Independent garages, engine rebuilders and keen home mechanics need to work on an engine out of the car, all the way round, at standing height. They want a wheeled engine stand that holds the engine by its gearbox face, turns it by hand, locks it, and folds up when empty. It lives on oily, sometimes damp concrete and is used a few times a week.

The engine arrives hanging from a hoist. Its crankshaft flange stands up to 20 mm behind the gearbox face. The reference engine is a V8 whose upper pair of bolt holes is 210 mm apart and whose lower pair is 396 mm apart, 178 mm below. Bolts are 3/8 in, 7/16 in, M10 or M12. Customers also own adapters ending in a 60.3 mm (2-3/8 in) round tube, which the stand should accept.

We make garage equipment: cutting, pressing, machining, welding and painting are in house. Foundries, forges, moulders, platers, heat treaters, gear cutters and bearing and hardware dealers are within reach. We plan 10,000 stands a year. Where aims conflict, load and price come before mass and hand effort.

| Need | Target or limit |
|---|---|
| Engine | up to 907 kg (the trade's 2,000 lb class), centre of mass up to 200 mm ahead of its gearbox face |
| Overload | 1.5 times, with no section bent for good |
| Locking | at least 6 even positions per turn, with the mass up to 50 mm off the turning axis |
| Turning effort | at most 250 N with one hand, for a 300 kg engine 10 mm off balance |
| Tilt before tipping, engine at its limits | at least 15 degrees any way |
| Turning axis above floor | 700 to 900 mm |
| Open, length by width | at most 1,200 x 900 mm |
| Folded, front to back | at most 650 mm |
| Empty mass | at most 50 kg |
| Factory cost | at most 150 dollars |

The designer's answer:

**A heavy engine held by one end**

The 2,000 lb class means 907 kg, or 8,900 N. I let it act 230 mm ahead of the gearbox face, which leaves more than a tenth over the brief's overhang. The fixings take 120 mm between that face and the mouth of the turning bearing. The load therefore hangs 350 mm ahead of the bearing and bends it with 8,900 x 0.35 = 3.1 kN m.

The lightest base is one spine with a single front wheel. I try it at the brief's limits: 1,080 mm between axles, rear wheels 370 mm either side, and the post right over them. The engine's mass then lies 390 mm ahead, where the base is only 236 mm wide to each side. With the mass 50 mm off axis and 870 mm up, it tips at atan(186/870) = 12 degrees. That misses 15, so I take two legs, splayed 10 degrees, from a rear crossbar on swivel casters.

The engine's mass comes 630 mm ahead of the crossbar's middle and the front axles 958 mm. Each front wheel carries 8,900 x 630/958/2 = 2.9 kN and each caster 1.5 kN, within a bought 300 kg caster with a side brake.

**Legs that fold but don't give**

A rigid frame this long can't store in 650 mm, and legs that lift off get lost. So each leg swings up on a pin. It sits between two 6 mm cheek plates, on 14 mm pins 158 mm apart. The front pin takes 2.93 x 772/158 = 14.3 kN in double shear, or 46 MPa. The leg is 80 x 40 x 3.2 mm tube in S355, and at that pin it sees 2,930 x 614 / 14,000 = 128 MPa. The crossbar uses the same tube, which helps the price; the short rails behind the legs share its outside size with a 5 mm wall.

With its front pin out and the empty head turned on edge, the leg swings 105 degrees and leans on the rail's end. The free pin goes into a third hole in the cheeks and bars its way back. A strap under the cheeks ties their tips together and catches the leg 1 mm below its pinned place, so the pin's tapered point can find the holes.

Folded, the base needs a front foot. Two more fixed wheels hang 8 mm off the floor near the crossmember's ends and take over when the legs go up. A single one in the middle would let the folded stand tip diagonally at about 10 degrees or a 60 N push. Their forks are welded on, and raked 30 mm forward for a longer folded base.

**Post and bearing**

The post is 70 x 50 x 6 mm tube, leaning back 8 degrees. That brings the engine 94 mm rearward of where an upright post on the same foot would hold it, and puts the turning axis 814 mm up. Just under the bearing the post sees about 175 MPa. A post standing on its foot alone would twist the crossmember, and its two foot bolts lie in one line across the stand. Two 8 mm flat braces therefore run back to the rails. If the foot is taken as a hinge, each pulls about 7.5 kN. Crush spacers in the rails and the crossmember let their bolts clamp hard; the post's bolt relies on its 6 mm walls.

The adapters fix the spindle at 60.3 mm. I give it an 11 mm wall. At the bearing's mouth that is 3.1 kN m over 18,000 mm³, or 172 MPa. Across the ring of index holes the moment has fallen to 0.47 of this, but the holes leave only 8,100 mm³, so it sees 180 MPa.

For the bearing I weigh a worm gear, which would bring the hand force down and hold any angle. It also adds a worm, wheel and housing to a 150 dollar product. The price speaks for a plain greased steel sleeve, 113 mm long, with a sliding lever through the spindle's tail. The cost shows with a 300 kg engine. The sleeve's two edges carry 9.1 and 12.1 kN; at a friction of 0.12 and 30 mm radius they resist with 76 N m, and 10 mm of imbalance adds 29. Rounded up to 110 N m, at 247 mm this takes about 440 N. With the pin out, friction holds only 76/2.94 = 26 mm of imbalance, so an engine at the brief's 50 mm swings round by itself. A self-locking worm gear with a crank must replace the lever; the head must still slide out, and the gear must also take a customer's adapter.

The sleeve's 61.5 mm bore leaves 1.2 mm for unturned tube and weld shrinkage. Eight index holes of 11 mm pass under a 12 mm hole in the sleeve, and a 10 mm pin drops through both.

**Reaching the engine's bolts**

A drilled plate would fit one engine. I use a 250 x 160 x 20 mm plate with four slots, and four slotted arms that swing and slide on M14 clamp bolts. Each arm ends in a 45 mm standoff bored 13 mm. The clamp bolts' ends still leave 23 mm before the gearbox face.

With the engine upside down, each long arm is pulled by 8,900 x 230/178/2 = 5.75 kN at up to 160 mm. A 35 mm square bar with a 15 mm slot would see 225 MPa; a bar 25 mm thick would see 442 and yield. With the engine turned diagonally, one long arm takes 6.9 kN, and at 1.5 times the load the square bar would reach 406 MPa and yield too. So the long arms are 45 mm wide and 35 mm thick: 1.5 x 6,900 x 160 / (30 x 35²/6) = 270 MPa. Even with that pull a short arm, clamped at 108 mm at most, sees 274 MPa, and stays 35 mm square. S355 does this as welded, without heat treatment.

**Making 10,000 a year**

The frame tubes are sawn, jig-drilled and welded in fixtures, so their ends are plain cuts, apart from the post's milled notch. Cheeks, pads, straps, foot and tie plates are blanked or cropped from strip, with webs wider than their thickness. Forks come off a progressive die in S235, which takes an inside bend of one thickness. The mounting plate is laser cut. The sleeve is turned from heavy tube; the spindle keeps its tube's surface and is turned only at the tail. Their running faces are masked from the powder coat. Pins are cold headed and zinc plated after their rings are welded on. The fixed wheels are sand cast in grey iron, with draft and a riser on the solid hub, then bored and turned. Grips are moulded in TPE. Casters, clips and fasteners are bought.

Assembly starts with the coated base. The casters go on, then the legs with pins and clips, then the wheels on their bushes. The post is bolted down and braced. The arms are bolted to the plate, the greased spindle slides in and is pinned, and the lever goes through last. One grip sits on a core that screws off, so the lever and head come out again to be fitted to a hanging engine.

**Against the brief**

- **Engine load:** met by calculation for the strength of the spindle, post and legs, at 907 kg and 230 mm; not shown yet for the rest. The friction that keeps the clamped arms in place is to be tested.
- **Overload:** met by calculation for the spindle, post and legs, and to be tested; not shown yet for the rest. At 1.5 times the load the long arm sees 270 MPa, the short arm at most 274, the spindle 1.5 x 180 = 270, the post 1.5 x 175 = 263 and the leg 1.5 x 128 = 192, against 345 for S355 as thick as the arms. The arms' sums leave out the weight itself, 8,900/4 = 2.2 kN across each standoff. That must be added, and the mounting plate, cheeks, crossmember and braces worked out, before release. I also expect local yielding at the sleeve's lip, index-hole rims, plate slots and leg pin holes; to be tested, and any part that keeps a set must be made thicker.
- **Locking:** met, with 8 positions. At 50 mm off axis the pin shears at 94 MPa, against about 0.58 x 320 = 185 at yield. The locked head can rock about 3 degrees each way.
- **Turning effort:** missed without the worm gear, at about 440 N. With the other hand on the engine I estimate 185 N each. An engine of full rating is too stiff for the lever alone.
- **Tilt:** met, about 18 degrees sideways and 21 forwards.
- **Axis height:** met, 814 mm at the post and 872 at the engine's mass.
- **Open size:** met, about 1,090 x 820 mm with the casters swung to their worst.
- **Folded depth:** met, about 550 mm.
- **Mass:** missed, at about 61 kg. Spindle, plate and arms are heavy because they are plain steel. Load and price come first: will the buyer take it, with the gear on top?
- **Cost:** not costed. Stock tube and the plain bearing serve it; the worm gear doesn't.
- **Engine interfaces:** the V8 pattern, the four bolt sizes and the 20 mm flange are met. A customer's adapter fits by diameter, but needs eight index holes where my pin drops; a drill jig comes with the stand. Whether such a tube reaches the gear, and what engine its wall bears, is to be checked.
- **Oily, damp floor:** missed as drawn. Paint and zinc cover most of the steel, but all bolts, nuts and washers except the engine's are only blackened and will rust; they must be zinc plated.

Some weak spots remain. Folded tilt and push are still to be tested. The front wheels follow the splay and scrub, so rolling a 300 kg engine may take 190 N; their forks must be turned 10 degrees on the legs, to run straight. The hanging engine must be tilted 8 degrees to meet the spindle. The lever's tip, fully out, passes the braces by less than a finger's width, so the hand belongs on the upper grip. The crank must keep clear.

The model that follows lacks the drill jig, still to be drawn, and the worm gear, whose ratio, housing and crank are still to be worked out. That holds up its release, as do the zinc plating, the turned forks, the open sums and tests, the costing and the buyer's answer on mass.

design.py (build123d, millimetres) builds the pieces and their assembly, and ends with product, the parts list, where each made piece names the folder of its shop programs. Its other words: bodies: what moves as one, the first standing still; joins: how the copies of a body hold; joints: a tree, each at 0 in the pose drawn; stops: copies that meet at the end of a range; rolls: how it runs on the floor; order: each copy with the way it comes from, and how far; show: about six seconds of the product at work; along: threaded on before the wire is fixed; carries: the load of its use; yearly: how many are made in a year; spec: the ratings, loads, sizes and flows of such a product.

FILE: design.py
"""Folding engine stand for 907 kg."""
from functools import cache
from math import atan2, cos, degrees, radians, sin, tan

from build123d import *


LEFT, RIGHT = SIDES = -1, 1
UP = (Align.CENTER, Align.CENTER, Align.MIN)
DOWN = (Align.CENTER, Align.CENTER, Align.MAX)

# Fasteners by thread: ISO 4017 bolts of class 8.8, ISO 4032 and 10511 nuts, ISO 7089 washers
FLATS = {8: 13, 10: 16, 12: 18, 14: 21}
HEAD_H = {8: 5.3, 10: 6.4, 12: 7.5, 14: 8.8}
NUT_H = {8: 6.8, 10: 8.4, 12: 10.8, 14: 12.8}
WASHER_T = {10: 2, 12: 2.5, 14: 2.5}
HARD_WASHER_T = 3  # EN 14399-6, 300 HV; it bridges the slots of the arms and the plate
CLEAR = {8: 9, 10: 10.5, 12: 13, 14: 15}

# Base and legs; (y, z) pairs run along a rail's centre line from the crossbar's front face
TUBE_W, TUBE_H = 40, 80
WALL, MEMBER_WALL, RAIL_WALL = 3.2, 4, 5
BASE_Z = 144
CROSSBAR_L = 716
RAIL_X, RAIL_L, SPLAY = 201, 128, 10
RAIL_BOLT, PIVOT, LEG_LOCK = (58, 0), (180, 0), (338, 0)
STOW = (222, 26)  # a pin in this hole stands 0.3 off the folded leg, and keeps it against the rail
SHEET_T, CORNER_R = 6, 3
CHEEK_Y, CHEEK_L = 100, 260
STRAP_GAP = 1  # under the pinned leg: room for the coats and for the tube's tolerance
CHEEK_H = TUBE_H + 2 * STRAP_GAP
PACKER_T, PACKER_H = 2, 64  # under the inner cheek, so that a leg as wide as the rail swings between the coated cheeks
STRAP_W, STRAP_L = 44, 60  # welded in its two outer corners, it ties two cheeks' tips together and catches the leg with its holes within reach of the pin's point
LEG_HEEL, LEG_TIP, HEEL_ANGLE = 152, 1000, 25
MEMBER_Y, MEMBER_W, MEMBER_H = 302, 80, 60
MEMBER_LIFT = 3  # above the rails' underside
MEMBER_Z = BASE_Z - (TUBE_H - MEMBER_H) / 2 + MEMBER_LIFT
SPACER_D, SPACER_HOLE, SPACER_PROUD = 24, 24.5, 5  # crush tubes round the bolts through the base
PAD_X, PAD_W, PAD_L, PAD_R = 327, 64, 100, 8
PAD_HOLES = (30, 76)
CHEEK_OUT = (TUBE_W + PACKER_T) / 2 + SHEET_T
MEMBER_HALF = RAIL_X + (MEMBER_Y - TUBE_W / 2) * tan(radians(SPLAY)) - (CHEEK_OUT + PACKER_T / 2) / cos(radians(SPLAY))

# Wheels, forks and casters
WHEEL_D, WHEEL_W, WHEEL_BORE, TREAD_CHAMFER = 80, 30, 16.5, 2
HUB_D, HUB_L, RIM_T, WEB_T, WEB_DRAFT = 28, 36, 6, 8, 1.5
BUSH_D, BUSH_WALL = 16, 2.8  # the fork springs 0.6 open from its die, and the bolt draws it on to the bush
FORK_Y, FORK_W, FORK_T, FORK_GAP, FORK_TIP = 952, 50, 5, 38, 20
FORK_LEAD = 30  # the inner forks rake their wheels forward, so that the folded stand bears a 10 degree slope
INNER_X = 165  # near the crossmember's ends, and clear of the leg pins' clips
FORK_OUT = FORK_GAP / 2 + FORK_T
AXLE_DROP = BASE_Z - TUBE_H / 2 - WHEEL_D / 2
INNER_CLEAR = 8  # keeps the inner wheels off the floor when the loaded frame sags and takes up its pins' play
INNER_DROP = AXLE_DROP + MEMBER_LIFT - INNER_CLEAR
CASTER_T, RACE_D, RACE_H, KINGPIN_D, CASTER_AXLE_D = 3, 60, 5, 12, 10
CASTER_D, CASTER_W, CASTER_TRAIL = 65, 34, 22
CASTER_H = BASE_Z - TUBE_H / 2 - SHEET_T
CASTER_AXLE = (0, CASTER_TRAIL, CASTER_D / 2 - CASTER_H)
CASTER_TURN = {LEFT: 15, RIGHT: 50}
PEDAL_L, PEDAL_TAB, PEDAL_TILT = 84, 24, 30

# Post and braces
POST_W, POST_D, LEAN = 50, 70, 8
POST_WALL = 6
POST_L, AXIS_H = 615, 645
FOOT_L, FOOT_W, FOOT_T, FOOT_PITCH = 180, 80, 8, 134
SLEEVE_D, SLEEVE_L = 76, 113
SLEEVE_BORE, TIE_BORE = 61.5, 76.3  # the sleeve takes a spindle of unturned tube, also once its welds have drawn it in
TIE_D, TIE_TAIL, TIE_TAPER = 90, 80, 16
SLEEVE_Z = -POST_D / 2 - SHEET_T  # its rear end lies flush in the tie plate
BRACE_W, BRACE_T, BRACE_Z, BRACE_END = 35, 8, 480, 22
BRACE_Y = 10  # ahead of the post's middle, out of the lever's way
BRACE_TABS = (38, 42)  # from the top and the bottom hole to their bends
BEND_K = 0.38  # neutral fibre of a bend with an inside radius of one thickness

# Head; z runs forward along the spindle from the post's centre line
SPINDLE_D, TAIL_BORE = 60.3, 44  # the 2-3/8 in spindle of engine stand adapters
SPINDLE_WALL, TAIL_DEPTH = 11, 40
TAIL_Z, LEVER_Z = -112, -94  # set back, so that the lever passes the braces wherever it has slid
LOCK_Z, PLATE_Z = 12, 92
SPINDLE_SEAT = 12  # it ends inside the plate, and is welded to it from both faces
SPINDLE_L = PLATE_Z + SPINDLE_SEAT - TAIL_Z
INDEX_COUNT, INDEX_HOLE, LOCK_HOLE = 8, 11, 12  # the pin also drops in when the spindle tilts under load
ROLL = 360 / INDEX_COUNT
SPINDLE_HOLE = 60.6  # in the collar and the plate
COLLAR_D, COLLAR_L = 70, 6  # bears on the sleeve, and keeps the plate's weld clear of it
COLLAR_Z = SLEEVE_Z + SLEEVE_L
PLATE_W, PLATE_H, PLATE_T, PLATE_DROP = 250, 160, 20, 15
SLOT_W, SLOT_L = 15, 48
UPPER_SLOT, LOWER_SLOT = (55, 10, 28), (46, -56, 0)  # inner end, and slope
UPPER_BOSS, LOWER_BOSS = (105, 88), (198, -90)  # where the arms are set for a V8's bell housing
ARM_W, LONG_ARM_W, ARM_T, ARM_NOSE = 35, 45, 35, 22  # the long arms bear 1.5 times the rated engine, turned diagonally
SHORT_ARM, LONG_ARM = (67, 108, 128), (85, 160, 196)  # from the standoff to the slot's two ends and to the tail
STANDOFF_D, STANDOFF_BORE, STANDOFF_L = 25, 13, 45  # passes 3/8 in, 7/16 in, M10 and M12 engine bolts
LEVER_D, LEVER_L, LEVER_HOLE, LEVER_OFFSET = 20, 400, 21, 80
LEVER_WALL = 4
GRIP_D, GRIP_L = 25, 86
GRIP_END, GRIP_BORE = 3, 19.4  # stretched over the lever
BEAD_Z, BEAD_R, GROOVE_W, GROOVE_D = 10, 1.5, 4, 18  # a bead in each grip snaps into a groove in the lever
RIB_COUNT, RIB_D = 20, 1.8
CORE_L = GRIP_L - GRIP_END  # one grip sits on a core that screws off, so that lever and head come out without tools
STUD_D, STUD_PITCH, STUD_L, TAP_DEPTH = 14, 2, 20, 25  # M14 in the lever's bore
RELIEF_D = 11
EDGE = 1

# Pins
LEG_PIN_D, LEG_PIN_L, LEG_PIN_TIP, LEG_PIN_HOLE = 14, 73, 8, 14.5
LOCK_PIN_D, LOCK_PIN_L, LOCK_PIN_TIP = 10, 85, 6
PIN_RIM, PIN_HEAD_H = 2, 6
PIN_TAPER = 4  # the point rises 1 in 4, and draws the holes into line
RING_R, RING_WIRE = 19, 5.5
CLIP_WIRE, CLIP_HOLE, CLIP_Z = 3.2, 3.6, 57

# Places
FLIP = Rot(180, 0, 0)
ACROSS = {s: Plane((0, 0, 0), x_dir=(0, 1, 0), z_dir=(s, 0, 0)).location for s in SIDES}
RAIL = {s: Location((s * RAIL_X, TUBE_W / 2, BASE_Z), (0, 0, -s * SPLAY)) for s in SIDES}
LEG = {s: RAIL[s] * Pos(X=-s * PACKER_T / 2) for s in SIDES}
FOOT = Pos(0, MEMBER_Y, MEMBER_Z + MEMBER_H / 2)
POST = FOOT * Location((0, 0, FOOT_T), (LEAN, 0, 0))
SLEEVE = POST * Plane((0, 0, AXIS_H), x_dir=(-1, 0, 0), z_dir=(0, 1, 0)).location
HEAD = SLEEVE * Rot(Z=ROLL)
PLATE_SLOTS = [Location((s * x, y), 90 - s * (90 - slope)) for x, y, slope in (UPPER_SLOT, LOWER_SLOT) for s in SIDES]
BOSSES = [(s * x, y) for x, y in (UPPER_BOSS, LOWER_BOSS) for s in SIDES]


def tube_corner(wall):
    return round(1.5 * wall)


def box_section(w, h, wall=WALL):
    with BuildSketch() as section:
        RectangleRounded(w, h, tube_corner(wall))
        RectangleRounded(w - 2 * wall, h - 2 * wall, tube_corner(wall) - wall, mode=Mode.SUBTRACT)
    return section.sketch


def round_tube(d, bore, length):
    with BuildPart() as tube:
        Cylinder(d / 2, length, align=UP)
        Hole(bore / 2)
    return tube.part


def make_crossbar():
    with BuildPart() as bar:
        with BuildSketch(Plane.YZ):
            add(box_section(TUBE_W, TUBE_H))
        extrude(amount=CROSSBAR_L / 2, both=True)
    return bar.part


def make_rail():
    """As on the right; the left one lies the other way up."""
    with BuildPart() as rail:
        with BuildSketch(Plane.XZ.offset(-RAIL_L)):
            add(box_section(TUBE_W, TUBE_H, RAIL_WALL))
        extrude(amount=RAIL_L + TUBE_W)
        split(bisect_by=Plane.XZ.rotated((0, 0, SPLAY)), keep=Keep.BOTTOM)
        with Locations(Pos(TUBE_W / 2, *RAIL_BOLT) * ACROSS[RIGHT]):
            CounterBoreHole(CLEAR[14] / 2, SPACER_HOLE / 2, TUBE_W / 2)
    return rail.part


@cache
def make_cheek():
    with BuildPart() as cheek:
        with BuildSketch():
            with Locations((CHEEK_Y + CHEEK_L / 2, 0)):
                RectangleRounded(CHEEK_L, CHEEK_H, CORNER_R)
            with Locations(PIVOT, LEG_LOCK, STOW):
                Circle(LEG_PIN_HOLE / 2, mode=Mode.SUBTRACT)
        extrude(amount=SHEET_T)
    return cheek.part


def make_packer():
    with BuildPart() as packer:
        with BuildSketch(), Locations(((CHEEK_Y + RAIL_L) / 2, 0)):
            RectangleRounded(RAIL_L - CHEEK_Y, PACKER_H, CORNER_R)
        extrude(amount=PACKER_T)
    return packer.part


def make_cheek_strap():
    with BuildPart() as strap:
        Box(STRAP_W, STRAP_L, SHEET_T, align=UP)
    return strap.part


def make_crossmember():
    with BuildPart() as member:
        with BuildSketch(Plane.YZ):
            add(box_section(MEMBER_W, MEMBER_H, MEMBER_WALL))
        extrude(amount=MEMBER_HALF + MEMBER_W)
        split(bisect_by=Plane.YZ.offset(MEMBER_HALF).rotated((0, 0, -SPLAY)), keep=Keep.BOTTOM)
        with Locations(Pos(FOOT_PITCH / 2, 0, -MEMBER_H / 2) * FLIP):
            CounterBoreHole(CLEAR[14] / 2, SPACER_HOLE / 2, MEMBER_H / 2)
        mirror(about=Plane.YZ)
    return member.part


def make_rail_spacer():
    return round_tube(SPACER_D, CLEAR[14], TUBE_W - RAIL_WALL + SPACER_PROUD)


def make_foot_spacer():
    return round_tube(SPACER_D, CLEAR[14], MEMBER_H - MEMBER_WALL + SPACER_PROUD)


def make_caster_pad(thickness=SHEET_T):
    with BuildPart() as pad:
        with BuildSketch():
            RectangleRounded(PAD_W, PAD_L, PAD_R)
            with GridLocations(*PAD_HOLES, 2, 2):
                Circle(CLEAR[8] / 2, mode=Mode.SUBTRACT)
        extrude(amount=thickness)
    return pad.part


@cache
def make_leg():
    with BuildPart() as leg:
        with BuildSketch(Plane.XZ.offset(-LEG_TIP)):
            add(box_section(TUBE_W, TUBE_H))
        extrude(amount=LEG_TIP)
        # the slanted heel clears the rail as the leg swings up
        split(bisect_by=Plane.XZ.offset(-LEG_HEEL).rotated((-HEEL_ANGLE, 0, 0)), keep=Keep.BOTTOM)
        with Locations(ACROSS[RIGHT]), Locations(PIVOT, LEG_LOCK):
            Hole(LEG_PIN_HOLE / 2)
    return leg.part


def fork_rake(lead, drop):
    """How far the blades' ends lie ahead of the crown."""
    return lead * (1 + FORK_TIP / (drop - 2 * FORK_T))


@cache
def make_fork(lead=0, drop=AXLE_DROP):
    depth, half, rake = drop + FORK_TIP, FORK_W / 2, fork_rake(lead, drop)
    with BuildPart() as fork:
        with BuildSketch(Plane.XZ) as section:
            Rectangle(FORK_GAP + 2 * FORK_T, depth, align=(Align.CENTER, Align.MAX))
            with Locations((0, -FORK_T)):
                Rectangle(FORK_GAP, depth, align=(Align.CENTER, Align.MAX), mode=Mode.SUBTRACT)
            fillet(section.vertices().group_by(Axis.Y)[1], FORK_T)
            fillet(section.vertices().group_by(Axis.Y)[-1], 2 * FORK_T)
        extrude(amount=half + rake, both=True)
        with BuildSketch(Plane.YZ) as blade:
            Polygon((-half, 0), (-half, -2 * FORK_T), (rake - half, -depth), (rake + half, -depth), (half, -2 * FORK_T), (half, 0), align=None)
            fillet(blade.vertices().group_by(Axis.Y)[0], FORK_TIP)
        extrude(amount=FORK_GAP, both=True, mode=Mode.INTERSECT)
        with Locations(Pos(0, lead, -drop) * ACROSS[RIGHT]):
            Hole(CLEAR[10] / 2)
    return fork.part


@cache
def make_wheel(stock=0):
    """With stock, the raw casting: solid hub, and draft on the tread."""
    rim, hub, face = WHEEL_D / 2 - RIM_T, HUB_D / 2, HUB_L / 2
    taper = WEB_DRAFT / (face - WEB_T / 2)
    with BuildPart() as wheel:
        with BuildSketch(Plane.XZ) as half:
            Polygon((0, 0), (WHEEL_D / 2 + 1.5 * stock, 0), (WHEEL_D / 2 + stock, WHEEL_W / 2), (rim, WHEEL_W / 2),
                    (rim - WEB_DRAFT, WEB_T / 2), (hub + WEB_DRAFT, WEB_T / 2), (hub - taper * stock, face + stock),
                    (0, face + stock), align=None)
            fillet(half.vertices().group_by(Axis.Y)[1], CORNER_R)
            mirror(about=Plane.XZ)
        revolve(axis=Axis.Z)
        if not stock:
            chamfer(wheel.edges().filter_by(GeomType.CIRCLE).group_by(SortBy.RADIUS)[-1], TREAD_CHAMFER)
            Hole(WHEEL_BORE / 2)
    return wheel.part


def make_axle_bush():
    return round_tube(BUSH_D, BUSH_D - 2 * BUSH_WALL, FORK_GAP)


def make_foot_plate():
    with BuildPart() as plate:
        with BuildSketch():
            RectangleRounded(FOOT_L, FOOT_W, FOOT_T / 2)
            with GridLocations(FOOT_PITCH, 0, 2, 1):
                Circle(CLEAR[14] / 2, mode=Mode.SUBTRACT)
        extrude(amount=FOOT_T)
    return plate.part


def make_post():
    with BuildPart() as post:
        with BuildSketch(Plane.XY.offset(POST_L)):
            add(box_section(POST_W, POST_D, POST_WALL))
        extrude(amount=-POST_L - POST_D)
        split(bisect_by=Plane.XY.rotated((-LEAN, 0, 0)))
        with Locations(Location((0, 0, AXIS_H), (90, 0, 0))):
            Hole(SLEEVE_D / 2)
        with Locations(Pos(0, BRACE_Y, BRACE_Z) * ACROSS[RIGHT]):
            Hole(CLEAR[14] / 2)
    return post.part


def make_sleeve():
    with BuildPart() as sleeve:
        add(round_tube(SLEEVE_D, SLEEVE_BORE, SLEEVE_L))
        chamfer(sleeve.edges().group_by(Axis.Z)[-1], EDGE)
        with Locations(Location((0, 0, LOCK_Z - SLEEVE_Z), (90, 0, 0))):
            Hole(LOCK_HOLE / 2)
    return sleeve.part


def make_tie_plate():
    """Ties the sleeve's rear end down to the back of the post."""
    x, y = TIE_D / 2 * cos(radians(TIE_TAPER)), -TIE_D / 2 * sin(radians(TIE_TAPER))
    tail = x - (TIE_TAIL + y) * tan(radians(TIE_TAPER))
    with BuildPart() as tie:
        with BuildSketch() as outline:
            Circle(TIE_D / 2)
            Polygon((-x, y), (-tail, -TIE_TAIL), (tail, -TIE_TAIL), (x, y), align=None)
            fillet(outline.vertices().group_by(Axis.Y)[0], CORNER_R)
            Circle(TIE_BORE / 2, mode=Mode.SUBTRACT)
        extrude(amount=SHEET_T)
    return tie.part


def brace_top(side):
    return (POST * Pos(side * (POST_W + BRACE_T) / 2, BRACE_Y, BRACE_Z)).position


def brace_folds(side):
    """The plane of a brace's middle, and for each end its bend point, outward direction, bend line and angle."""
    foot = (RAIL[side] * Pos(-side * (TUBE_W + BRACE_T) / 2, *RAIL_BOLT)).position
    points = holes = [Vector(), foot - brace_top(side)]
    seats = [Vector(1, 0, 0), RAIL[side].x_axis.direction]
    for _ in range(5):  # the bends settle where both tabs point at their holes
        along, mean = (points[1] - points[0]).normalized(), seats[0] + seats[1]
        middle = Plane(points[0], x_dir=along, z_dir=mean - along * mean.dot(along))
        folds = [(point, out, middle.z_dir.cross(seat).normalized(), middle.z_dir.get_angle(seat))
                 for point, out, seat in zip(points, (-along, along), seats)]
        points = [hole - out.rotate(Axis((0, 0, 0), line), angle) * tab
                  for hole, tab, (_, out, line, angle) in zip(holes, BRACE_TABS, folds)]
    return middle, folds


def make_brace(side):
    """Straight flat bar; its two bends are skewed, so that one end lies on the post and the other on the splayed rail."""
    middle, folds = brace_folds(side)
    radius = 1.5 * BRACE_T
    with BuildPart() as brace:
        with Locations(middle):
            Box(4 * BRACE_Z, BRACE_W, BRACE_T)
        for tab, (point, out, line, angle) in zip(BRACE_TABS, folds):
            inward = line.cross(out)
            setback = radius * tan(radians(angle / 2)) / inward.length
            start = Plane(point - out * setback, x_dir=line, z_dir=inward.cross(line))
            split(bisect_by=start, keep=Keep.BOTTOM)
            cut = Face.make_rect(BRACE_W / inward.length, BRACE_T, start)
            fold = Axis(start.origin + inward.normalized() * radius, line)
            drift = radians(angle) * (1 + BEND_K) * BRACE_T * out.dot(line) / inward.length
            sections = [cut.rotate(fold, f * angle).translate(line * f * drift) for f in (0, 0.5, 1)]
            loft(sections)
            way, normal = (v.rotate(Axis((0, 0, 0), line), angle) for v in (out, middle.z_dir))
            extrude(sections[-1], tab + BRACE_W, dir=way)
            split(bisect_by=Plane(point + way * (tab + BRACE_END), z_dir=way), keep=Keep.BOTTOM)
            with Locations(Plane(point + way * tab, z_dir=normal)):
                Hole(CLEAR[14] / 2, BRACE_T)
    return brace.part


def make_spindle():
    with BuildPart() as spindle:
        with Locations((0, 0, TAIL_Z)):
            add(round_tube(SPINDLE_D, SPINDLE_D - 2 * SPINDLE_WALL, SPINDLE_L))
            Cylinder(TAIL_BORE / 2, TAIL_DEPTH, align=UP, mode=Mode.SUBTRACT)
        tail, step, _ = spindle.edges().filter_by(GeomType.CIRCLE).group_by(Axis.Z)
        chamfer([*tail, step.sort_by(SortBy.RADIUS)[0]], EDGE)
        with Locations((0, 0, LOCK_Z)), PolarLocations(0, INDEX_COUNT // 2, angular_range=180), Locations(ACROSS[RIGHT]):
            Hole(INDEX_HOLE / 2)
        with Locations(Pos(Z=LEVER_Z) * ACROSS[RIGHT]):
            Hole(LEVER_HOLE / 2)
    return spindle.part


def make_thrust_collar():
    with BuildPart() as collar:
        add(round_tube(COLLAR_D, SPINDLE_HOLE, COLLAR_L))
        chamfer(collar.edges().group_by(Axis.Z)[-1], EDGE)
    return collar.part


def make_mounting_plate():
    with BuildPart() as plate:
        with BuildSketch():
            with Locations((0, -PLATE_DROP)):
                RectangleRounded(PLATE_W, PLATE_H, CORNER_R)
            Circle(SPINDLE_HOLE / 2, mode=Mode.SUBTRACT)
            with Locations(*PLATE_SLOTS), Locations((SLOT_L / 2, 0)):
                SlotCenterToCenter(SLOT_L, SLOT_W, mode=Mode.SUBTRACT)
        extrude(amount=PLATE_T)
    return plate.part


def make_arm(near, far, tail, width=ARM_W):
    with BuildPart() as arm:
        with BuildSketch():
            with Locations((-ARM_NOSE, 0)):
                Rectangle(ARM_NOSE + tail, width, align=(Align.MIN, Align.CENTER))
            Circle(STANDOFF_BORE / 2, mode=Mode.SUBTRACT)
            SlotCenterPoint(((near + far) / 2, 0), (far, 0), SLOT_W, mode=Mode.SUBTRACT)
        extrude(amount=ARM_T)
    return arm.part


def make_standoff():
    return round_tube(STANDOFF_D, STANDOFF_BORE, STANDOFF_L)


def grip_bar(length):
    """Runs down from z = 0, where a grip bottoms."""
    with BuildPart() as bar:
        Cylinder(LEVER_D / 2, length, align=DOWN)
        chamfer(bar.edges().filter_by(GeomType.CIRCLE), EDGE)
        with Locations((0, 0, -BEAD_Z - GROOVE_W / 2)):
            add(round_tube(LEVER_D, GROOVE_D, GROOVE_W), mode=Mode.SUBTRACT)
    return bar.part


def make_lever():
    with BuildPart() as lever:
        add(grip_bar(LEVER_L - CORE_L))
        Hole(LEVER_D / 2 - LEVER_WALL)
        with Locations((0, 0, CORE_L - LEVER_L)):
            Cylinder(STUD_D / 2, TAP_DEPTH, align=UP, mode=Mode.SUBTRACT)
    return lever.part


def make_grip_core():
    with BuildPart() as core:
        add(grip_bar(CORE_L))
        with Locations((0, 0, -CORE_L)):
            Cylinder(RELIEF_D / 2, GROOVE_W, align=DOWN)
        with Locations((0, 0, -CORE_L - STUD_L)):
            Cylinder(STUD_D / 2, STUD_L - GROOVE_W, align=UP)
        chamfer(core.edges().sort_by(Axis.Z)[0], (STUD_D - RELIEF_D) / 2)
    return core.part

@cache
def make_grip():
    """The lever's end bottoms at z = 0."""
    with BuildPart() as grip:
        with Locations((0, 0, GRIP_END)):
            Cylinder(GRIP_D / 2, GRIP_L, align=DOWN)
        fillet(grip.edges().sort_by(Axis.Z)[-1], 2 * EDGE)
        with BuildSketch(), PolarLocations(GRIP_D / 2, RIB_COUNT):
            Circle(RIB_D / 2)
        extrude(amount=GRIP_END - GRIP_L)
        Cylinder(GRIP_BORE / 2, GRIP_L, align=DOWN, mode=Mode.SUBTRACT)
        with Locations((0, 0, -BEAD_Z)):
            Torus(GROOVE_D / 2 + BEAD_R, BEAD_R)
    return grip.part


def pin_profile(d, length, tip):
    """(r, z) from the tip to the top of the head."""
    r, head = d / 2, d / 2 + PIN_RIM
    return [(0, -length), (tip / 2, -length), (r, PIN_TAPER * (d - tip) / 2 - length), (r, 0), (head, 0),
            (head, PIN_HEAD_H - EDGE), (head - EDGE, PIN_HEAD_H), (0, PIN_HEAD_H)]

def headed_pin(d, length, tip):
    with BuildPart() as pin:
        with BuildSketch(Plane.XZ):
            Polygon(*pin_profile(d, length, tip), align=None)
        revolve(axis=Axis.Z)
    return pin.part


def make_lock_pin():
    return headed_pin(LOCK_PIN_D, LOCK_PIN_L, LOCK_PIN_TIP)


@cache
def make_leg_pin():
    with BuildPart() as pin:
        add(headed_pin(LEG_PIN_D, LEG_PIN_L, LEG_PIN_TIP))
        with Locations(Location((0, 0, -CLIP_Z), (90, 0, 0))):
            Hole(CLIP_HOLE / 2)
    return pin.part


def make_pull_ring():
    with BuildPart() as ring:
        Torus(RING_R, RING_WIRE / 2)
    return ring.part


@cache
def make_clip(leg=28, knee=6, bite=0.2):
    """Hitch pin clip, 1/8 x 2-9/16 in: the straight leg lies in the pin's hole, the bow snaps over the pin."""
    bow = (LEG_PIN_D + CLIP_WIRE) / 2 - bite
    with BuildPart() as clip:
        with BuildLine():
            over = CenterArc((0, 0), bow, -50, 100)
            JernArc(over @ 1, over % 1, knee, -90)
            neck = JernArc(over @ 0, -(over % 0), knee, 140)
            eye = JernArc(neck @ 1, neck % 1, (neck @ 1).X, -270)
            Line(eye @ 1, (0, leg))
        with BuildSketch(Plane.XZ.offset(-leg)):
            Circle(CLIP_WIRE / 2)
        sweep()
    return clip.part


def make_caster_plate():
    with BuildPart() as plate:
        with Locations((0, 0, -CASTER_T)):
            add(make_caster_pad(CASTER_T))
            Cylinder(RACE_D / 2 - CASTER_T, RACE_H, align=DOWN)
            Cylinder(KINGPIN_D / 2, 2 * RACE_H, align=DOWN)
        with Locations((0, 0, -CASTER_T - 2 * RACE_H)):
            Cylinder(KINGPIN_D, CASTER_T, align=DOWN)
    return plate.part


@cache
def make_caster_fork(shoulder=20, boss=12):
    _, y, z = CASTER_AXLE
    crown, outside = -CASTER_T - RACE_H, FORK_GAP / 2 + CASTER_T
    with BuildPart() as fork:
        with Locations((0, 0, crown)):
            Cylinder(RACE_D / 2, RACE_H, align=DOWN)
        fillet(fork.edges().sort_by(Axis.Z)[-1], CASTER_T)
        Hole(KINGPIN_D / 2 + 0.1)
        with BuildSketch(Plane.YZ.offset(FORK_GAP / 2), Plane.YZ.offset(-outside)) as blade:
            Polygon((-shoulder, crown - RACE_H), (y - boss / 2, z - boss), (y + 1.5 * boss, z - boss), (shoulder, crown - RACE_H), align=None)
            fillet(blade.vertices().group_by(Axis.Y)[0], boss)
        extrude(amount=CASTER_T)
        with Locations(Pos(-outside - CASTER_T, y, z) * ACROSS[RIGHT]):  # axle, with its head and nut
            Cylinder(CASTER_AXLE_D / 2, 2 * outside + CASTER_T + NUT_H[10], align=UP)
        with BuildSketch(Pos(-outside - CASTER_T, y, z) * ACROSS[LEFT], Pos(outside, y, z) * ACROSS[RIGHT]):
            RegularPolygon(FLATS[10] / 2, 6, major_radius=False)
        extrude(amount=HEAD_H[10])
    return fork.part


def make_caster_wheel():
    with BuildPart() as wheel:
        Cylinder(CASTER_D / 2, CASTER_W)
        fillet(wheel.edges().filter_by(GeomType.CIRCLE), CORNER_R)
        Hole(CASTER_D / 2 - RIM_T)
        Cylinder(CASTER_D / 2 - RIM_T, WEB_T)
        Cylinder(HUB_D / 2, FORK_GAP - EDGE)
        Hole(CASTER_AXLE_D / 2 + 0.1)
    return wheel.part


def make_caster_pedal(height=20):
    with BuildPart() as pedal:
        with BuildSketch(Plane.XZ.offset(height / 2 - CASTER_T)) as tabs:
            with GridLocations(PEDAL_L - PEDAL_TAB, 0, 2, 1):
                Rectangle(PEDAL_TAB, PEDAL_TAB + 2 * CASTER_T, align=(Align.CENTER, Align.MIN))
            fillet(tabs.vertices().group_by(Axis.Y)[-1], height / 2)
        extrude(amount=CASTER_T)
        Box(PEDAL_L, height, CASTER_T, align=UP)
        fillet(pedal.edges().filter_by(Axis.Z).group_by(Axis.Y)[-1], height - 2 * CASTER_T)
        Hole(CASTER_AXLE_D / 2 + 0.1)
    return pedal.part


def hexagon(d, height):
    with BuildPart() as head:
        Cylinder(FLATS[d] * 0.6, height, align=UP)
        chamfer(head.edges().filter_by(GeomType.CIRCLE), FLATS[d] * 0.09)
        with BuildSketch():
            RegularPolygon(FLATS[d] / 2, 6, major_radius=False)
        extrude(amount=height, mode=Mode.INTERSECT)
    return head.part


@cache
def make_bolt(d, length):
    with BuildPart() as bolt:
        Cylinder(d / 2, length, align=DOWN)
        chamfer(bolt.edges().sort_by(Axis.Z)[0], 0.6)
        add(hexagon(d, HEAD_H[d]))
    return bolt.part


@cache
def make_nut(d, locking=False):
    with BuildPart() as nut:
        add(hexagon(d, NUT_H[d]))
        if locking:
            Cylinder(FLATS[d] * 0.45, NUT_H[d] + 0.3 * d, align=UP)
        Hole(d / 2)
    return nut.part


@cache
def make_washer(d, hard=False):
    return round_tube(2 * d, CLEAR[d], HARD_WASHER_T if hard else WASHER_T[d])


# Places of the copies
pads = {s: Pos(s * PAD_X, 0, CASTER_H) for s in SIDES}
swivels = [pads[s] * Rot(Z=CASTER_TURN[s]) for s in SIDES]
caster_axles = [p * Location(CASTER_AXLE, (PEDAL_TILT, 0, 0)) * ACROSS[LEFT] for p in swivels]
caster_bolts = [p * hole for p in pads.values() for hole in GridLocations(*PAD_HOLES, 2, 2)]
forks = [LEG[s] * Pos(0, FORK_Y, -TUBE_H / 2) for s in SIDES]
inner_forks = [Pos(s * INNER_X, MEMBER_Y, MEMBER_Z - MEMBER_H / 2) for s in SIDES]
axles = [*[p * Pos(Z=-AXLE_DROP) * ACROSS[s] for p, s in zip(forks, SIDES)],
         *[p * Pos(0, FORK_LEAD, -INNER_DROP) * ACROSS[s] for p, s in zip(inner_forks, SIDES)]]
pin_holes = [(s, LEG[s] * Location((0, *hole), (turn, 0, 0)))
             for s, hole, turn in ((LEFT, LEG_LOCK, 25), (RIGHT, LEG_LOCK, 0), (LEFT, PIVOT, -80), (RIGHT, PIVOT, -15))]
leg_pins = [p * ACROSS[s] * Pos(Z=CHEEK_OUT) for s, p in pin_holes]
clips = [p * Pos(X=s * (CHEEK_OUT - CLIP_Z)) * ACROSS[RIGHT] for s, p in pin_holes]
LOCK = SLEEVE * Location((0, SLEEVE_D / 2, LOCK_Z), (-90, 0, 90))
RING = Location((0, 0, PIN_HEAD_H + RING_WIRE / 2 + RING_R), (90, 0, 0))
LEVER = HEAD * Pos(LEVER_OFFSET, 0, LEVER_Z) * ACROSS[RIGHT]
lever_ends = [LEVER * end * Pos(Z=LEVER_L / 2) for end in (Pos(), FLIP)]
arms = [HEAD * Location((x, y, PLATE_Z + PLATE_T), (0, 0, degrees(atan2(slot.position.Y - y, slot.position.X - x))))
        for (x, y), slot in zip(BOSSES, PLATE_SLOTS)]
# M14 joints: the face on the head's side, and the thickness that is clamped
arm_joints = [(HEAD * slot * Pos(Z=PLATE_Z) * FLIP, PLATE_T + ARM_T) for slot in PLATE_SLOTS]
rail_joints = [(RAIL[s] * Pos(-s * (TUBE_W / 2 + BRACE_T), *RAIL_BOLT) * ACROSS[-s], BRACE_T + TUBE_W + SPACER_PROUD) for s in SIDES]
post_joints = [(POST * Pos(-POST_W / 2 - BRACE_T, BRACE_Y, BRACE_Z) * ACROSS[LEFT], POST_W + 2 * BRACE_T)]
foot_joints = [(FOOT * Pos(s * FOOT_PITCH / 2, 0, FOOT_T), FOOT_T + MEMBER_H + SPACER_PROUD) for s in SIDES]
arm_seats, nut_seats = ([p * FLIP * Pos(Z=grip) for p, grip in each] for each in (arm_joints, rail_joints + post_joints + foot_joints))
head_seats = [p for p, _ in rail_joints + post_joints]
ON_WASHER, ON_HARD_WASHER = {d: Pos(Z=t) for d, t in WASHER_T.items()}, Pos(Z=HARD_WASHER_T)

if __name__ == "__main__":
    assembly = Compound(children=[
        Pos(Z=BASE_Z) * make_crossbar(),  # Crossbar-1
        RAIL[LEFT] * Rot(Y=180) * make_rail(),  # Rail-1
        RAIL[RIGHT] * make_rail(),  # Rail-2
        *[RAIL[s] * Pos(X=-s * (TUBE_W + PACKER_T) / 2 - PACKER_T / 2) * ACROSS[RIGHT] * make_packer() for s in SIDES],  # Packer
        *[LEG[s] * Pos(X=x) * ACROSS[RIGHT] * make_cheek() for s in SIDES for x in (-CHEEK_OUT, CHEEK_OUT - SHEET_T)],  # Cheek
        *[LEG[s] * Pos(0, CHEEK_Y + CHEEK_L - CORNER_R - STRAP_L / 2, -CHEEK_H / 2) * FLIP * make_cheek_strap() for s in SIDES],  # Cheek strap
        Pos(0, MEMBER_Y, MEMBER_Z) * make_crossmember(),  # Crossmember-1
        *[p * FLIP * Pos(Z=BRACE_T + RAIL_WALL) * make_rail_spacer() for p, _ in rail_joints],  # Rail spacer
        *[p * FLIP * Pos(Z=FOOT_T + MEMBER_WALL) * make_foot_spacer() for p, _ in foot_joints],  # Foot spacer
        *[p * make_caster_pad() for p in pads.values()],  # Caster pad
        *[p * make_caster_plate() for p in pads.values()],  # Caster plate
        *[p * make_caster_fork() for p in swivels],  # Caster fork
        *[p * make_caster_wheel() for p in caster_axles],  # Caster wheel
        *[p * Pos(Z=FORK_GAP / 2 + CASTER_T) * make_caster_pedal() for p in caster_axles],  # Caster pedal
        *[p * Pos(Z=SHEET_T) * make_bolt(8, 20) for p in caster_bolts],  # Caster bolt
        *[p * Pos(Z=-CASTER_T) * FLIP * make_nut(8, locking=True) for p in caster_bolts],  # Caster nut
        *[LEG[s] * make_leg() for s in SIDES],  # Leg
        *[p * make_fork() for p in forks],  # Fork
        *[p * make_fork(FORK_LEAD, INNER_DROP) for p in inner_forks],  # Inner fork
        *[p * make_wheel() for p in axles],  # Wheel
        *[p * Pos(Z=-FORK_GAP / 2) * make_axle_bush() for p in axles],  # Axle bush
        *[p * Pos(Z=-FORK_OUT) * FLIP * make_bolt(10, 65) for p in axles],  # Axle bolt
        *[p * Pos(Z=FORK_OUT) * make_washer(10) for p in axles],  # Axle washer
        *[p * Pos(Z=FORK_OUT) * ON_WASHER[10] * make_nut(10, locking=True) for p in axles],  # Axle nut
        *[p * make_leg_pin() for p in leg_pins],  # Leg pin
        *[p * make_clip() for p in clips],  # Clip
        LOCK * make_lock_pin(),  # Lock pin-1
        *[p * RING * make_pull_ring() for p in leg_pins + [LOCK]],  # Pull ring
        FOOT * make_foot_plate(),  # Foot plate-1
        POST * make_post(),  # Post-1
        SLEEVE * Pos(Z=SLEEVE_Z) * make_sleeve(),  # Sleeve-1
        SLEEVE * Pos(Z=SLEEVE_Z) * make_tie_plate(),  # Tie plate-1
        Pos(brace_top(LEFT)) * make_brace(LEFT),  # Left brace-1
        Pos(brace_top(RIGHT)) * make_brace(RIGHT),  # Right brace-1
        HEAD * make_spindle(),  # Spindle-1
        HEAD * Pos(Z=COLLAR_Z + COLLAR_L) * FLIP * make_thrust_collar(),  # Thrust collar-1
        HEAD * Pos(Z=PLATE_Z) * make_mounting_plate(),  # Mounting plate-1
        *[p * make_arm(*SHORT_ARM) for p in arms[:2]],  # Short arm
        *[p * make_arm(*LONG_ARM, LONG_ARM_W) for p in arms[2:]],  # Long arm
        *[p * Pos(Z=ARM_T) * make_standoff() for p in arms],  # Standoff
        *[p * FLIP * make_washer(12) for p in arms],  # Engine washer
        *[p * FLIP * ON_WASHER[12] * make_bolt(12, 100) for p in arms],  # Engine bolt
        *[p * Pos(Z=ARM_T + STANDOFF_L) * make_nut(12) for p in arms],  # Engine nut
        *[p * ON_HARD_WASHER * make_bolt(14, 80) for p, _ in arm_joints],  # Arm bolt
        *[p * make_washer(14, hard=True) for p in arm_seats + [p for p, _ in arm_joints]],  # Arm washer
        *[p * ON_HARD_WASHER * make_nut(14) for p in arm_seats],  # Arm nut
        *[p * ON_WASHER[14] * make_bolt(14, 80) for p, _ in rail_joints],  # Rail bolt
        *[p * ON_WASHER[14] * make_bolt(14, 90) for p, _ in post_joints],  # Post bolt
        *[p * make_bolt(14, 100) for p, _ in foot_joints],  # Foot bolt
        *[p * make_washer(14) for p in nut_seats + head_seats],  # Washer
        *[p * ON_WASHER[14] * make_nut(14, locking=True) for p in nut_seats],  # Frame nut
        lever_ends[1] * make_lever(),  # Lever-1
        lever_ends[0] * make_grip_core(),  # Grip core-1
        *[p * make_grip() for p in lever_ends],  # Grip
    ])


RED, BLACK, ZINC, DARK = "#d81e22 paint", "#161616 paint", "zinc steel", "blackened steel"
S235, S355 = "mild steel S235", "structural steel S355"
CASTER = "swivel castor 65 mm, iron wheel, side brake, 300 kg"  # ordered with the pad's four holes
MADE = {
    (S355, RED): ["Crossbar", "Rail", "Cheek", "Cheek strap", "Crossmember", "Leg", "Foot plate", "Post", "Sleeve", "Tie plate",
                  "Caster pad", "Rail spacer", "Foot spacer", "Left brace", "Right brace", "Lever"],
    (S355, BLACK): ["Spindle", "Thrust collar", "Mounting plate", "Short arm", "Long arm", "Standoff"],
    (S355, ZINC): ["Axle bush"],
    ("cold-heading steel C10C", ZINC): ["Leg pin", "Lock pin"],  # left as drawn and headed, like a class 4.8 bolt
    (S235, RED): ["Packer", "Fork", "Inner fork"],
    (S235, ZINC): ["Pull ring", "Grip core"],
    ("cast iron", BLACK): ["Wheel"],
    ("TPE", "black plastic"): ["Grip"],
}
BOUGHT = {
    DARK: {"Caster bolt": "ISO4017 M8x20", "Caster nut": "ISO7040 M8",
           "Axle bolt": "ISO4017 M10x65", "Axle washer": "ISO7089 M10", "Axle nut": "ISO7040 M10",
           "Rail bolt": "ISO4017 M14x80", "Post bolt": "ISO4017 M14x90", "Foot bolt": "ISO4017 M14x100",
           "Washer": "ISO7089 M14", "Frame nut": "ISO7040 M14", "Caster wheel": CASTER,
           "Arm bolt": "ISO4017 M14x80", "Arm washer": "hardened washer EN 14399-6, 15 x 28 x 3", "Arm nut": "ISO4032 M14"},
    ZINC: {"Engine bolt": "ISO4017 M12x100", "Engine washer": "ISO7089 M12", "Engine nut": "ISO4032 M12",  # nuts for plain holes in a block
           "Caster plate": CASTER, "Caster fork": CASTER, "Caster pedal": CASTER},
}
pieces = {name: {"folder": name.lower().replace(" ", "_"), "material": material, "finish": finish}
          for (material, finish), names in MADE.items() for name in names}
pieces |= {name: {"bought": part, "finish": finish} for finish, parts in BOUGHT.items() for name, part in parts.items()}
pieces["Clip"] = {"bought": "spring clip, hitch pin clip 3.2 x 65", "material": "spring steel", "finish": ZINC, "flexible": True}
for name, male, mouth, depth in (("Grip core", True, -CORE_L - STUD_L, STUD_L - GROOVE_W), ("Lever", False, CORE_L - LEVER_L, TAP_DEPTH)):
    pieces[name]["threads"] = [{"male": male, "d": STUD_D, "pitch": STUD_PITCH, "from": [0, 0, mouth], "to": [0, 0, mouth + depth]}]


def copies(name, *numbers):
    return [f"{name}-{n}" for n in numbers]


def nth(n, *names):
    return [f"{name}-{n}" for name in names]


def moves(name, members, kind, on, place, **more):
    """A body, and its joint about or along the z axis of place."""
    bodies[name] = members
    joints.append({"name": name, "type": kind, "on": on, "moves": name, "at": place.position, "axis": place.z_axis.direction, **more})


def put(name, place=Pos(), travel=120):
    return {"put": [name], "from": place.z_axis.direction, "travel": travel}


def weld(name, to, place=Pos(), travel=90):
    """MIG fillets in a jig: 8 mm at the mounting plate, 6 mm at the sleeve, 3 to 4 mm elsewhere. The coat comes after them."""
    joins.extend([name, other, "weld"] for other in to)
    return put(name, place, travel)


def group(name, steps, place, travel=120):
    return [{"group": name, "steps": steps}, put("@" + name, place, travel)]


def bolted(bolt, n):
    """The n-th M14 joint of the frame."""
    seat = nut_seats[n - 1]
    under_head = [put(f"Washer-{n + len(nut_seats)}", seat * FLIP, 10)] if n <= len(head_seats) else []
    return under_head + [put(bolt, seat * FLIP), put(f"Washer-{n}", seat, 30), put(f"Frame nut-{n}", seat, 30)]


def ring_pin(pin, n, place):
    return group(f"ring pin {n}", [put(pin), weld(f"Pull ring-{n}", [pin], place)], place)


RATING, REACH = 8900, 350  # newtons, and how far ahead of the sleeve they act
BLOCK_Z = PLATE_Z + PLATE_T + ARM_T + STANDOFF_L
BOSS_PULL = round(RATING * (COLLAR_Z + REACH - BLOCK_Z) / (UPPER_BOSS[1] - LOWER_BOSS[1]) / 2)  # on a long arm, engine upside down
TURNING = 110000  # N mm for a 300 kg engine 10 mm off balance, on grease; one hand takes the lever and the other the engine
FOLD = 2 * degrees(atan2(PIVOT[0] - RAIL_L, TUBE_H / 2))  # past upright, where the leg leans on the rail's end
PIN_OUT, LOCK_OUT, CLIP_OUT = LEG_PIN_L + 10, LOCK_PIN_L + 10, 40
LEVER_FREE = LEVER_L / 2 - CORE_L - SPINDLE_D / 2
LEVER_RANGE = [-LEVER_FREE - LEVER_OFFSET, LEVER_FREE - LEVER_OFFSET]
UNLOCKED = {"lock pin": LOCK_OUT, "lever": LEVER_RANGE[1]}  # the lever is drawn out to its full reach
SPREAD = {f"clamp {n}": SLOT_L for n in range(1, len(arms) + 1)}
SHORT_OUT = {f"clamp {n}": SLOT_L for n in (1, 2)}  # the short arms make way for the long ones
SHORT_SWING, LONG_SWING = (-94, 93), (-148, 71)  # until an arm meets its neighbour, or its engine bolt the plate
RAILS, ARMS = copies("Rail", 1, 2), copies("Short arm", 1, 2) + copies("Long arm", 1, 2)
bodies, joints, joins, stops, order = {"frame": ["Crossbar-1"]}, [], [], [], [put("Crossbar-1")]

# Base
for n, (s, rail) in enumerate(zip(SIDES, RAILS), 1):
    outer, inner = copies("Cheek", 2 * n - 1, 2 * n)[::-s]
    order += [weld(rail, ["Crossbar-1"]), weld(f"Rail spacer-{n}", [rail], RAIL[s] * ACROSS[s], 50),
              weld(f"Caster pad-{n}", ["Crossbar-1"], FLIP), weld(f"Packer-{n}", [rail]), weld(inner, [f"Packer-{n}"]),
              weld(outer, [rail]), weld(f"Cheek strap-{n}", [inner, outer], FLIP)]
order += [weld("Crossmember-1", copies("Cheek", 2, 3)),
          *[weld(name, ["Crossmember-1"], FLIP, 65) for name in copies("Foot spacer", 1, 2)],
          *[weld(name, ["Crossmember-1"], FLIP) for name in copies("Inner fork", 1, 2)]]

for n, (swivel, axle) in enumerate(zip(swivels, caster_axles), 1):
    moves(f"swivel {n}", nth(n, "Caster fork"), "hinge", "frame", swivel)
    moves(f"caster wheel {n}", nth(n, "Caster wheel"), "hinge", f"swivel {n}", axle)
    moves(f"brake {n}", nth(n, "Caster pedal"), "hinge", f"swivel {n}", axle, range=[0, PEDAL_TILT],
          holds_by=nth(n, "Caster pedal", "Caster fork"))
    order += [{"put": nth(n, "Caster plate", "Caster fork", "Caster wheel", "Caster pedal"), "from": [0, 0, -1], "travel": 20}]
for n in range(1, len(caster_bolts) + 1):
    order += [put(f"Caster bolt-{n}"), put(f"Caster nut-{n}", FLIP, 12)]

# Legs: with its front pin out and the head on edge, a leg swings up on the rear pin
for n, s in enumerate(SIDES, 1):
    unclipped = {f"clip {n}": CLIP_OUT}
    moves(f"clip {n}", nth(n, "Clip"), "slide", "frame", clips[n - 1] * Rot(X=90), range=[0, CLIP_OUT], comes_out=True,
          holds_by=nth(n, "Clip", "Leg pin"))
    moves(f"leg pin {n}", nth(n, "Leg pin", "Pull ring"), "slide", "frame", leg_pins[n - 1], range=[0, PIN_OUT], comes_out=True,
          after=unclipped)
    moves(f"pivot pin {n}", nth(n + 2, "Leg pin", "Pull ring", "Clip"), "hinge", "frame", leg_pins[n + 1], slack=True)
    moves(f"leg {n}", nth(n, "Leg", "Fork", "Axle bush", "Axle bolt", "Axle washer", "Axle nut"), "hinge", "frame",
          LEG[s] * Pos(0, *PIVOT) * ACROSS[RIGHT], range=[0, FOLD], holds_by=nth(n, "Leg pin", "Leg"),
          after={**unclipped, f"leg pin {n}": PIN_OUT, **UNLOCKED, "head": ROLL})
    stops += [{"joint": f"leg {n}", "at": end, "between": nth(n, "Leg", seat)} for end, seat in ((0, "Cheek strap"), (FOLD, "Rail"))]
    joins += [[*nth(n + 2, "Clip", "Leg pin"), "clamp"]]
    order += group(f"leg {n}", [put(f"Leg-{n}"), weld(f"Fork-{n}", [f"Leg-{n}"], FLIP)], LEG[s])
for n, (pin, clip) in enumerate(zip(leg_pins, clips), 1):
    order += [*ring_pin(f"Leg pin-{n}", n, pin), put(f"Clip-{n}", clip * Rot(X=90), CLIP_OUT)]

# Fixed wheels
for n, (axle, carrier) in enumerate(zip(axles, ("leg 1", "leg 2", "frame", "frame")), 1):
    moves(f"wheel {n}", nth(n, "Wheel"), "hinge", carrier, axle)
    order += [*group(f"wheel {n}", [put(f"Wheel-{n}"), put(f"Axle bush-{n}", axle)], FLIP),
              put(f"Axle bolt-{n}", axle * FLIP, 70), put(f"Axle washer-{n}", axle, 25), put(f"Axle nut-{n}", axle, 25)]

# Post and braces
order += [*group("post", [put("Foot plate-1"), weld("Post-1", ["Foot plate-1"], POST), weld("Sleeve-1", ["Post-1"], POST),
                          weld("Tie plate-1", ["Post-1", "Sleeve-1"], SLEEVE * FLIP)], FOOT),
          *bolted("Foot bolt-1", 4), *bolted("Foot bolt-2", 5),
          *[{"put": [name], "path": [[0, 0, TUBE_H], [s * RAIL_X, 0, 0]]} for s, name in zip(SIDES, nth(1, "Left brace", "Right brace"))],
          *bolted("Rail bolt-1", 1), *bolted("Rail bolt-2", 2), *bolted("Post bolt-1", 3)]

# Head: the greased spindle turns in the sleeve; each arm swings and slides on its clamp bolt, and that slides in the plate
moves("lock pin", ["Lock pin-1", "Pull ring-5"], "slide", "frame", LOCK, range=[0, LOCK_OUT], comes_out=True)
# with the grip screwed off and the lever drawn, the head also slides out forward, to be bolted to a hanging engine
moves("head", nth(1, "Spindle", "Thrust collar", "Mounting plate"), "hinge", "frame", SLEEVE, after=UNLOCKED,
      holds_by=nth(1, "Lock pin", "Spindle"))
moves("lever", ["Lever-1", "Grip-2"], "slide", "head", LEVER, range=LEVER_RANGE, holds_by="posed")
moves("grip", ["Grip core-1", "Grip-1"], "screw", "lever", lever_ends[0] * Pos(Z=-CORE_L), pitch=STUD_PITCH,
      range=[0, 360 * STUD_L / STUD_PITCH], comes_out=True)
stops += [{"joint": "lock pin", "at": 0, "between": nth(1, "Lock pin", "Sleeve")}]
for grip, bar, end in zip(copies("Grip", 1, 2), nth(1, "Grip core", "Lever"), LEVER_RANGE):
    stops += [{"joint": "lever", "at": end, "between": [grip, "Spindle-1"]}]
    joins += [[grip, bar, "press"]]  # pushed on for good; its bead snaps into the groove
head_steps = [put("Spindle-1"), weld("Thrust collar-1", ["Spindle-1"], HEAD), weld("Mounting plate-1", ["Spindle-1"], HEAD)]
for n, (s, arm, place, slot) in enumerate(zip(2 * SIDES, ARMS, arms, PLATE_SLOTS), 1):
    (near, far, _), swing, first = (SHORT_ARM, SHORT_SWING, {}) if n < 3 else (LONG_ARM, LONG_SWING, {"after": SHORT_OUT})
    front_washer, rear_washer = copies("Arm washer", n, n + len(arms))
    bolt, clamped = HEAD * slot * Pos(Z=PLATE_Z + PLATE_T), [arm, "Mounting plate-1"]
    reach = (place.position - bolt.position).length
    moves(f"clamp {n}", [*nth(n, "Arm bolt", "Arm nut"), front_washer, rear_washer], "slide", "head",
          bolt * ACROSS[RIGHT], range=[0, SLOT_L], holds_by=clamped, **first)
    moves(f"arm {n}", [arm, *nth(n, "Standoff", "Engine washer", "Engine bolt", "Engine nut")], "turn-slide", f"clamp {n}", bolt,
          axis=place.x_axis.direction, about=bolt.z_axis.direction, holds_by=clamped, after=SPREAD,
          range={"slide": [reach - far, reach - near], "turn": sorted(s * end for end in swing)})
    head_steps += [*group(f"arm {n}", [put(arm), weld(f"Standoff-{n}", [arm], HEAD)], HEAD),
                   *[put(name, HEAD * FLIP) for name in (rear_washer, *nth(n, "Arm bolt", "Engine washer", "Engine bolt"))],
                   *[put(name, HEAD) for name in (front_washer, *nth(n, "Arm nut", "Engine nut"))]]
order += [*group("head", head_steps, HEAD, SPINDLE_L), *ring_pin("Lock pin-1", 5, LOCK),
          *group("lever", [put("Lever-1"), put("Grip-2", LEVER * FLIP)], LEVER * FLIP, LEVER_L),
          *group("grip", [put("Grip core-1"), put("Grip-1", LEVER)], LEVER, 2 * STUD_L)]

product = {
    "name": "Folding engine stand",
    "yearly": 10000,
    "pieces": pieces,
    "bodies": bodies,
    "joins": joins,
    "joints": joints,
    "stops": stops,
    "order": order,
    "rolls": {"along": [0, 1, 0],  # it also steers, and each front wheel, in line with its splayed leg, scrubs by 10 degrees
              "wheels": [[f"{name.lower()} {n}", f"{name}-{n}"] for name in ("Wheel", "Caster wheel") for n in (1, 2)]},
    "show": [
        {"move": {"brake 1": PEDAL_TILT, "brake 2": PEDAL_TILT, "swivel 1": -CASTER_TURN[LEFT], "swivel 2": -CASTER_TURN[RIGHT]},
         "seconds": 0.4},
        {"move": {"roll": -150}, "seconds": 0.8},
        {"move": {"brake 1": 0, "brake 2": 0, **UNLOCKED}, "seconds": 0.5},
        {"move": {"head": 360 + ROLL}, "seconds": 2.5},
        {"move": {"lock pin": 0, "clip 1": CLIP_OUT, "clip 2": CLIP_OUT}, "seconds": 0.5},
        {"move": {"leg pin 1": PIN_OUT, "leg pin 2": PIN_OUT}, "seconds": 0.5},
        {"move": {"leg 1": FOLD, "leg 2": FOLD}, "seconds": 1.5},
    ],
    # the engine hangs on the standoffs; its overhang bends the spindle and pries the arms, as the loads below say
    "carries": [{"on": copies("Standoff", 1, 2, 3, 4), "newtons": RATING}],
    "spec": {
        "size": [850, 1050, None],
        "grams": 61000,
        "work": [{"drive": "head", "by": "arm", "out": "head", "travel": 360, "newtons": TURNING}],
        "loads": [{"on": "Mounting plate-1", "newtons": RATING, "way": [0, 0, -1], "at": (SLEEVE * Pos(Z=COLLAR_Z + REACH)).position},
                  {"on": "Standoff-3", "newtons": BOSS_PULL, "way": SLEEVE.z_axis.direction, "at": (HEAD * Pos(*BOSSES[2], BLOCK_Z)).position}],
    },
}
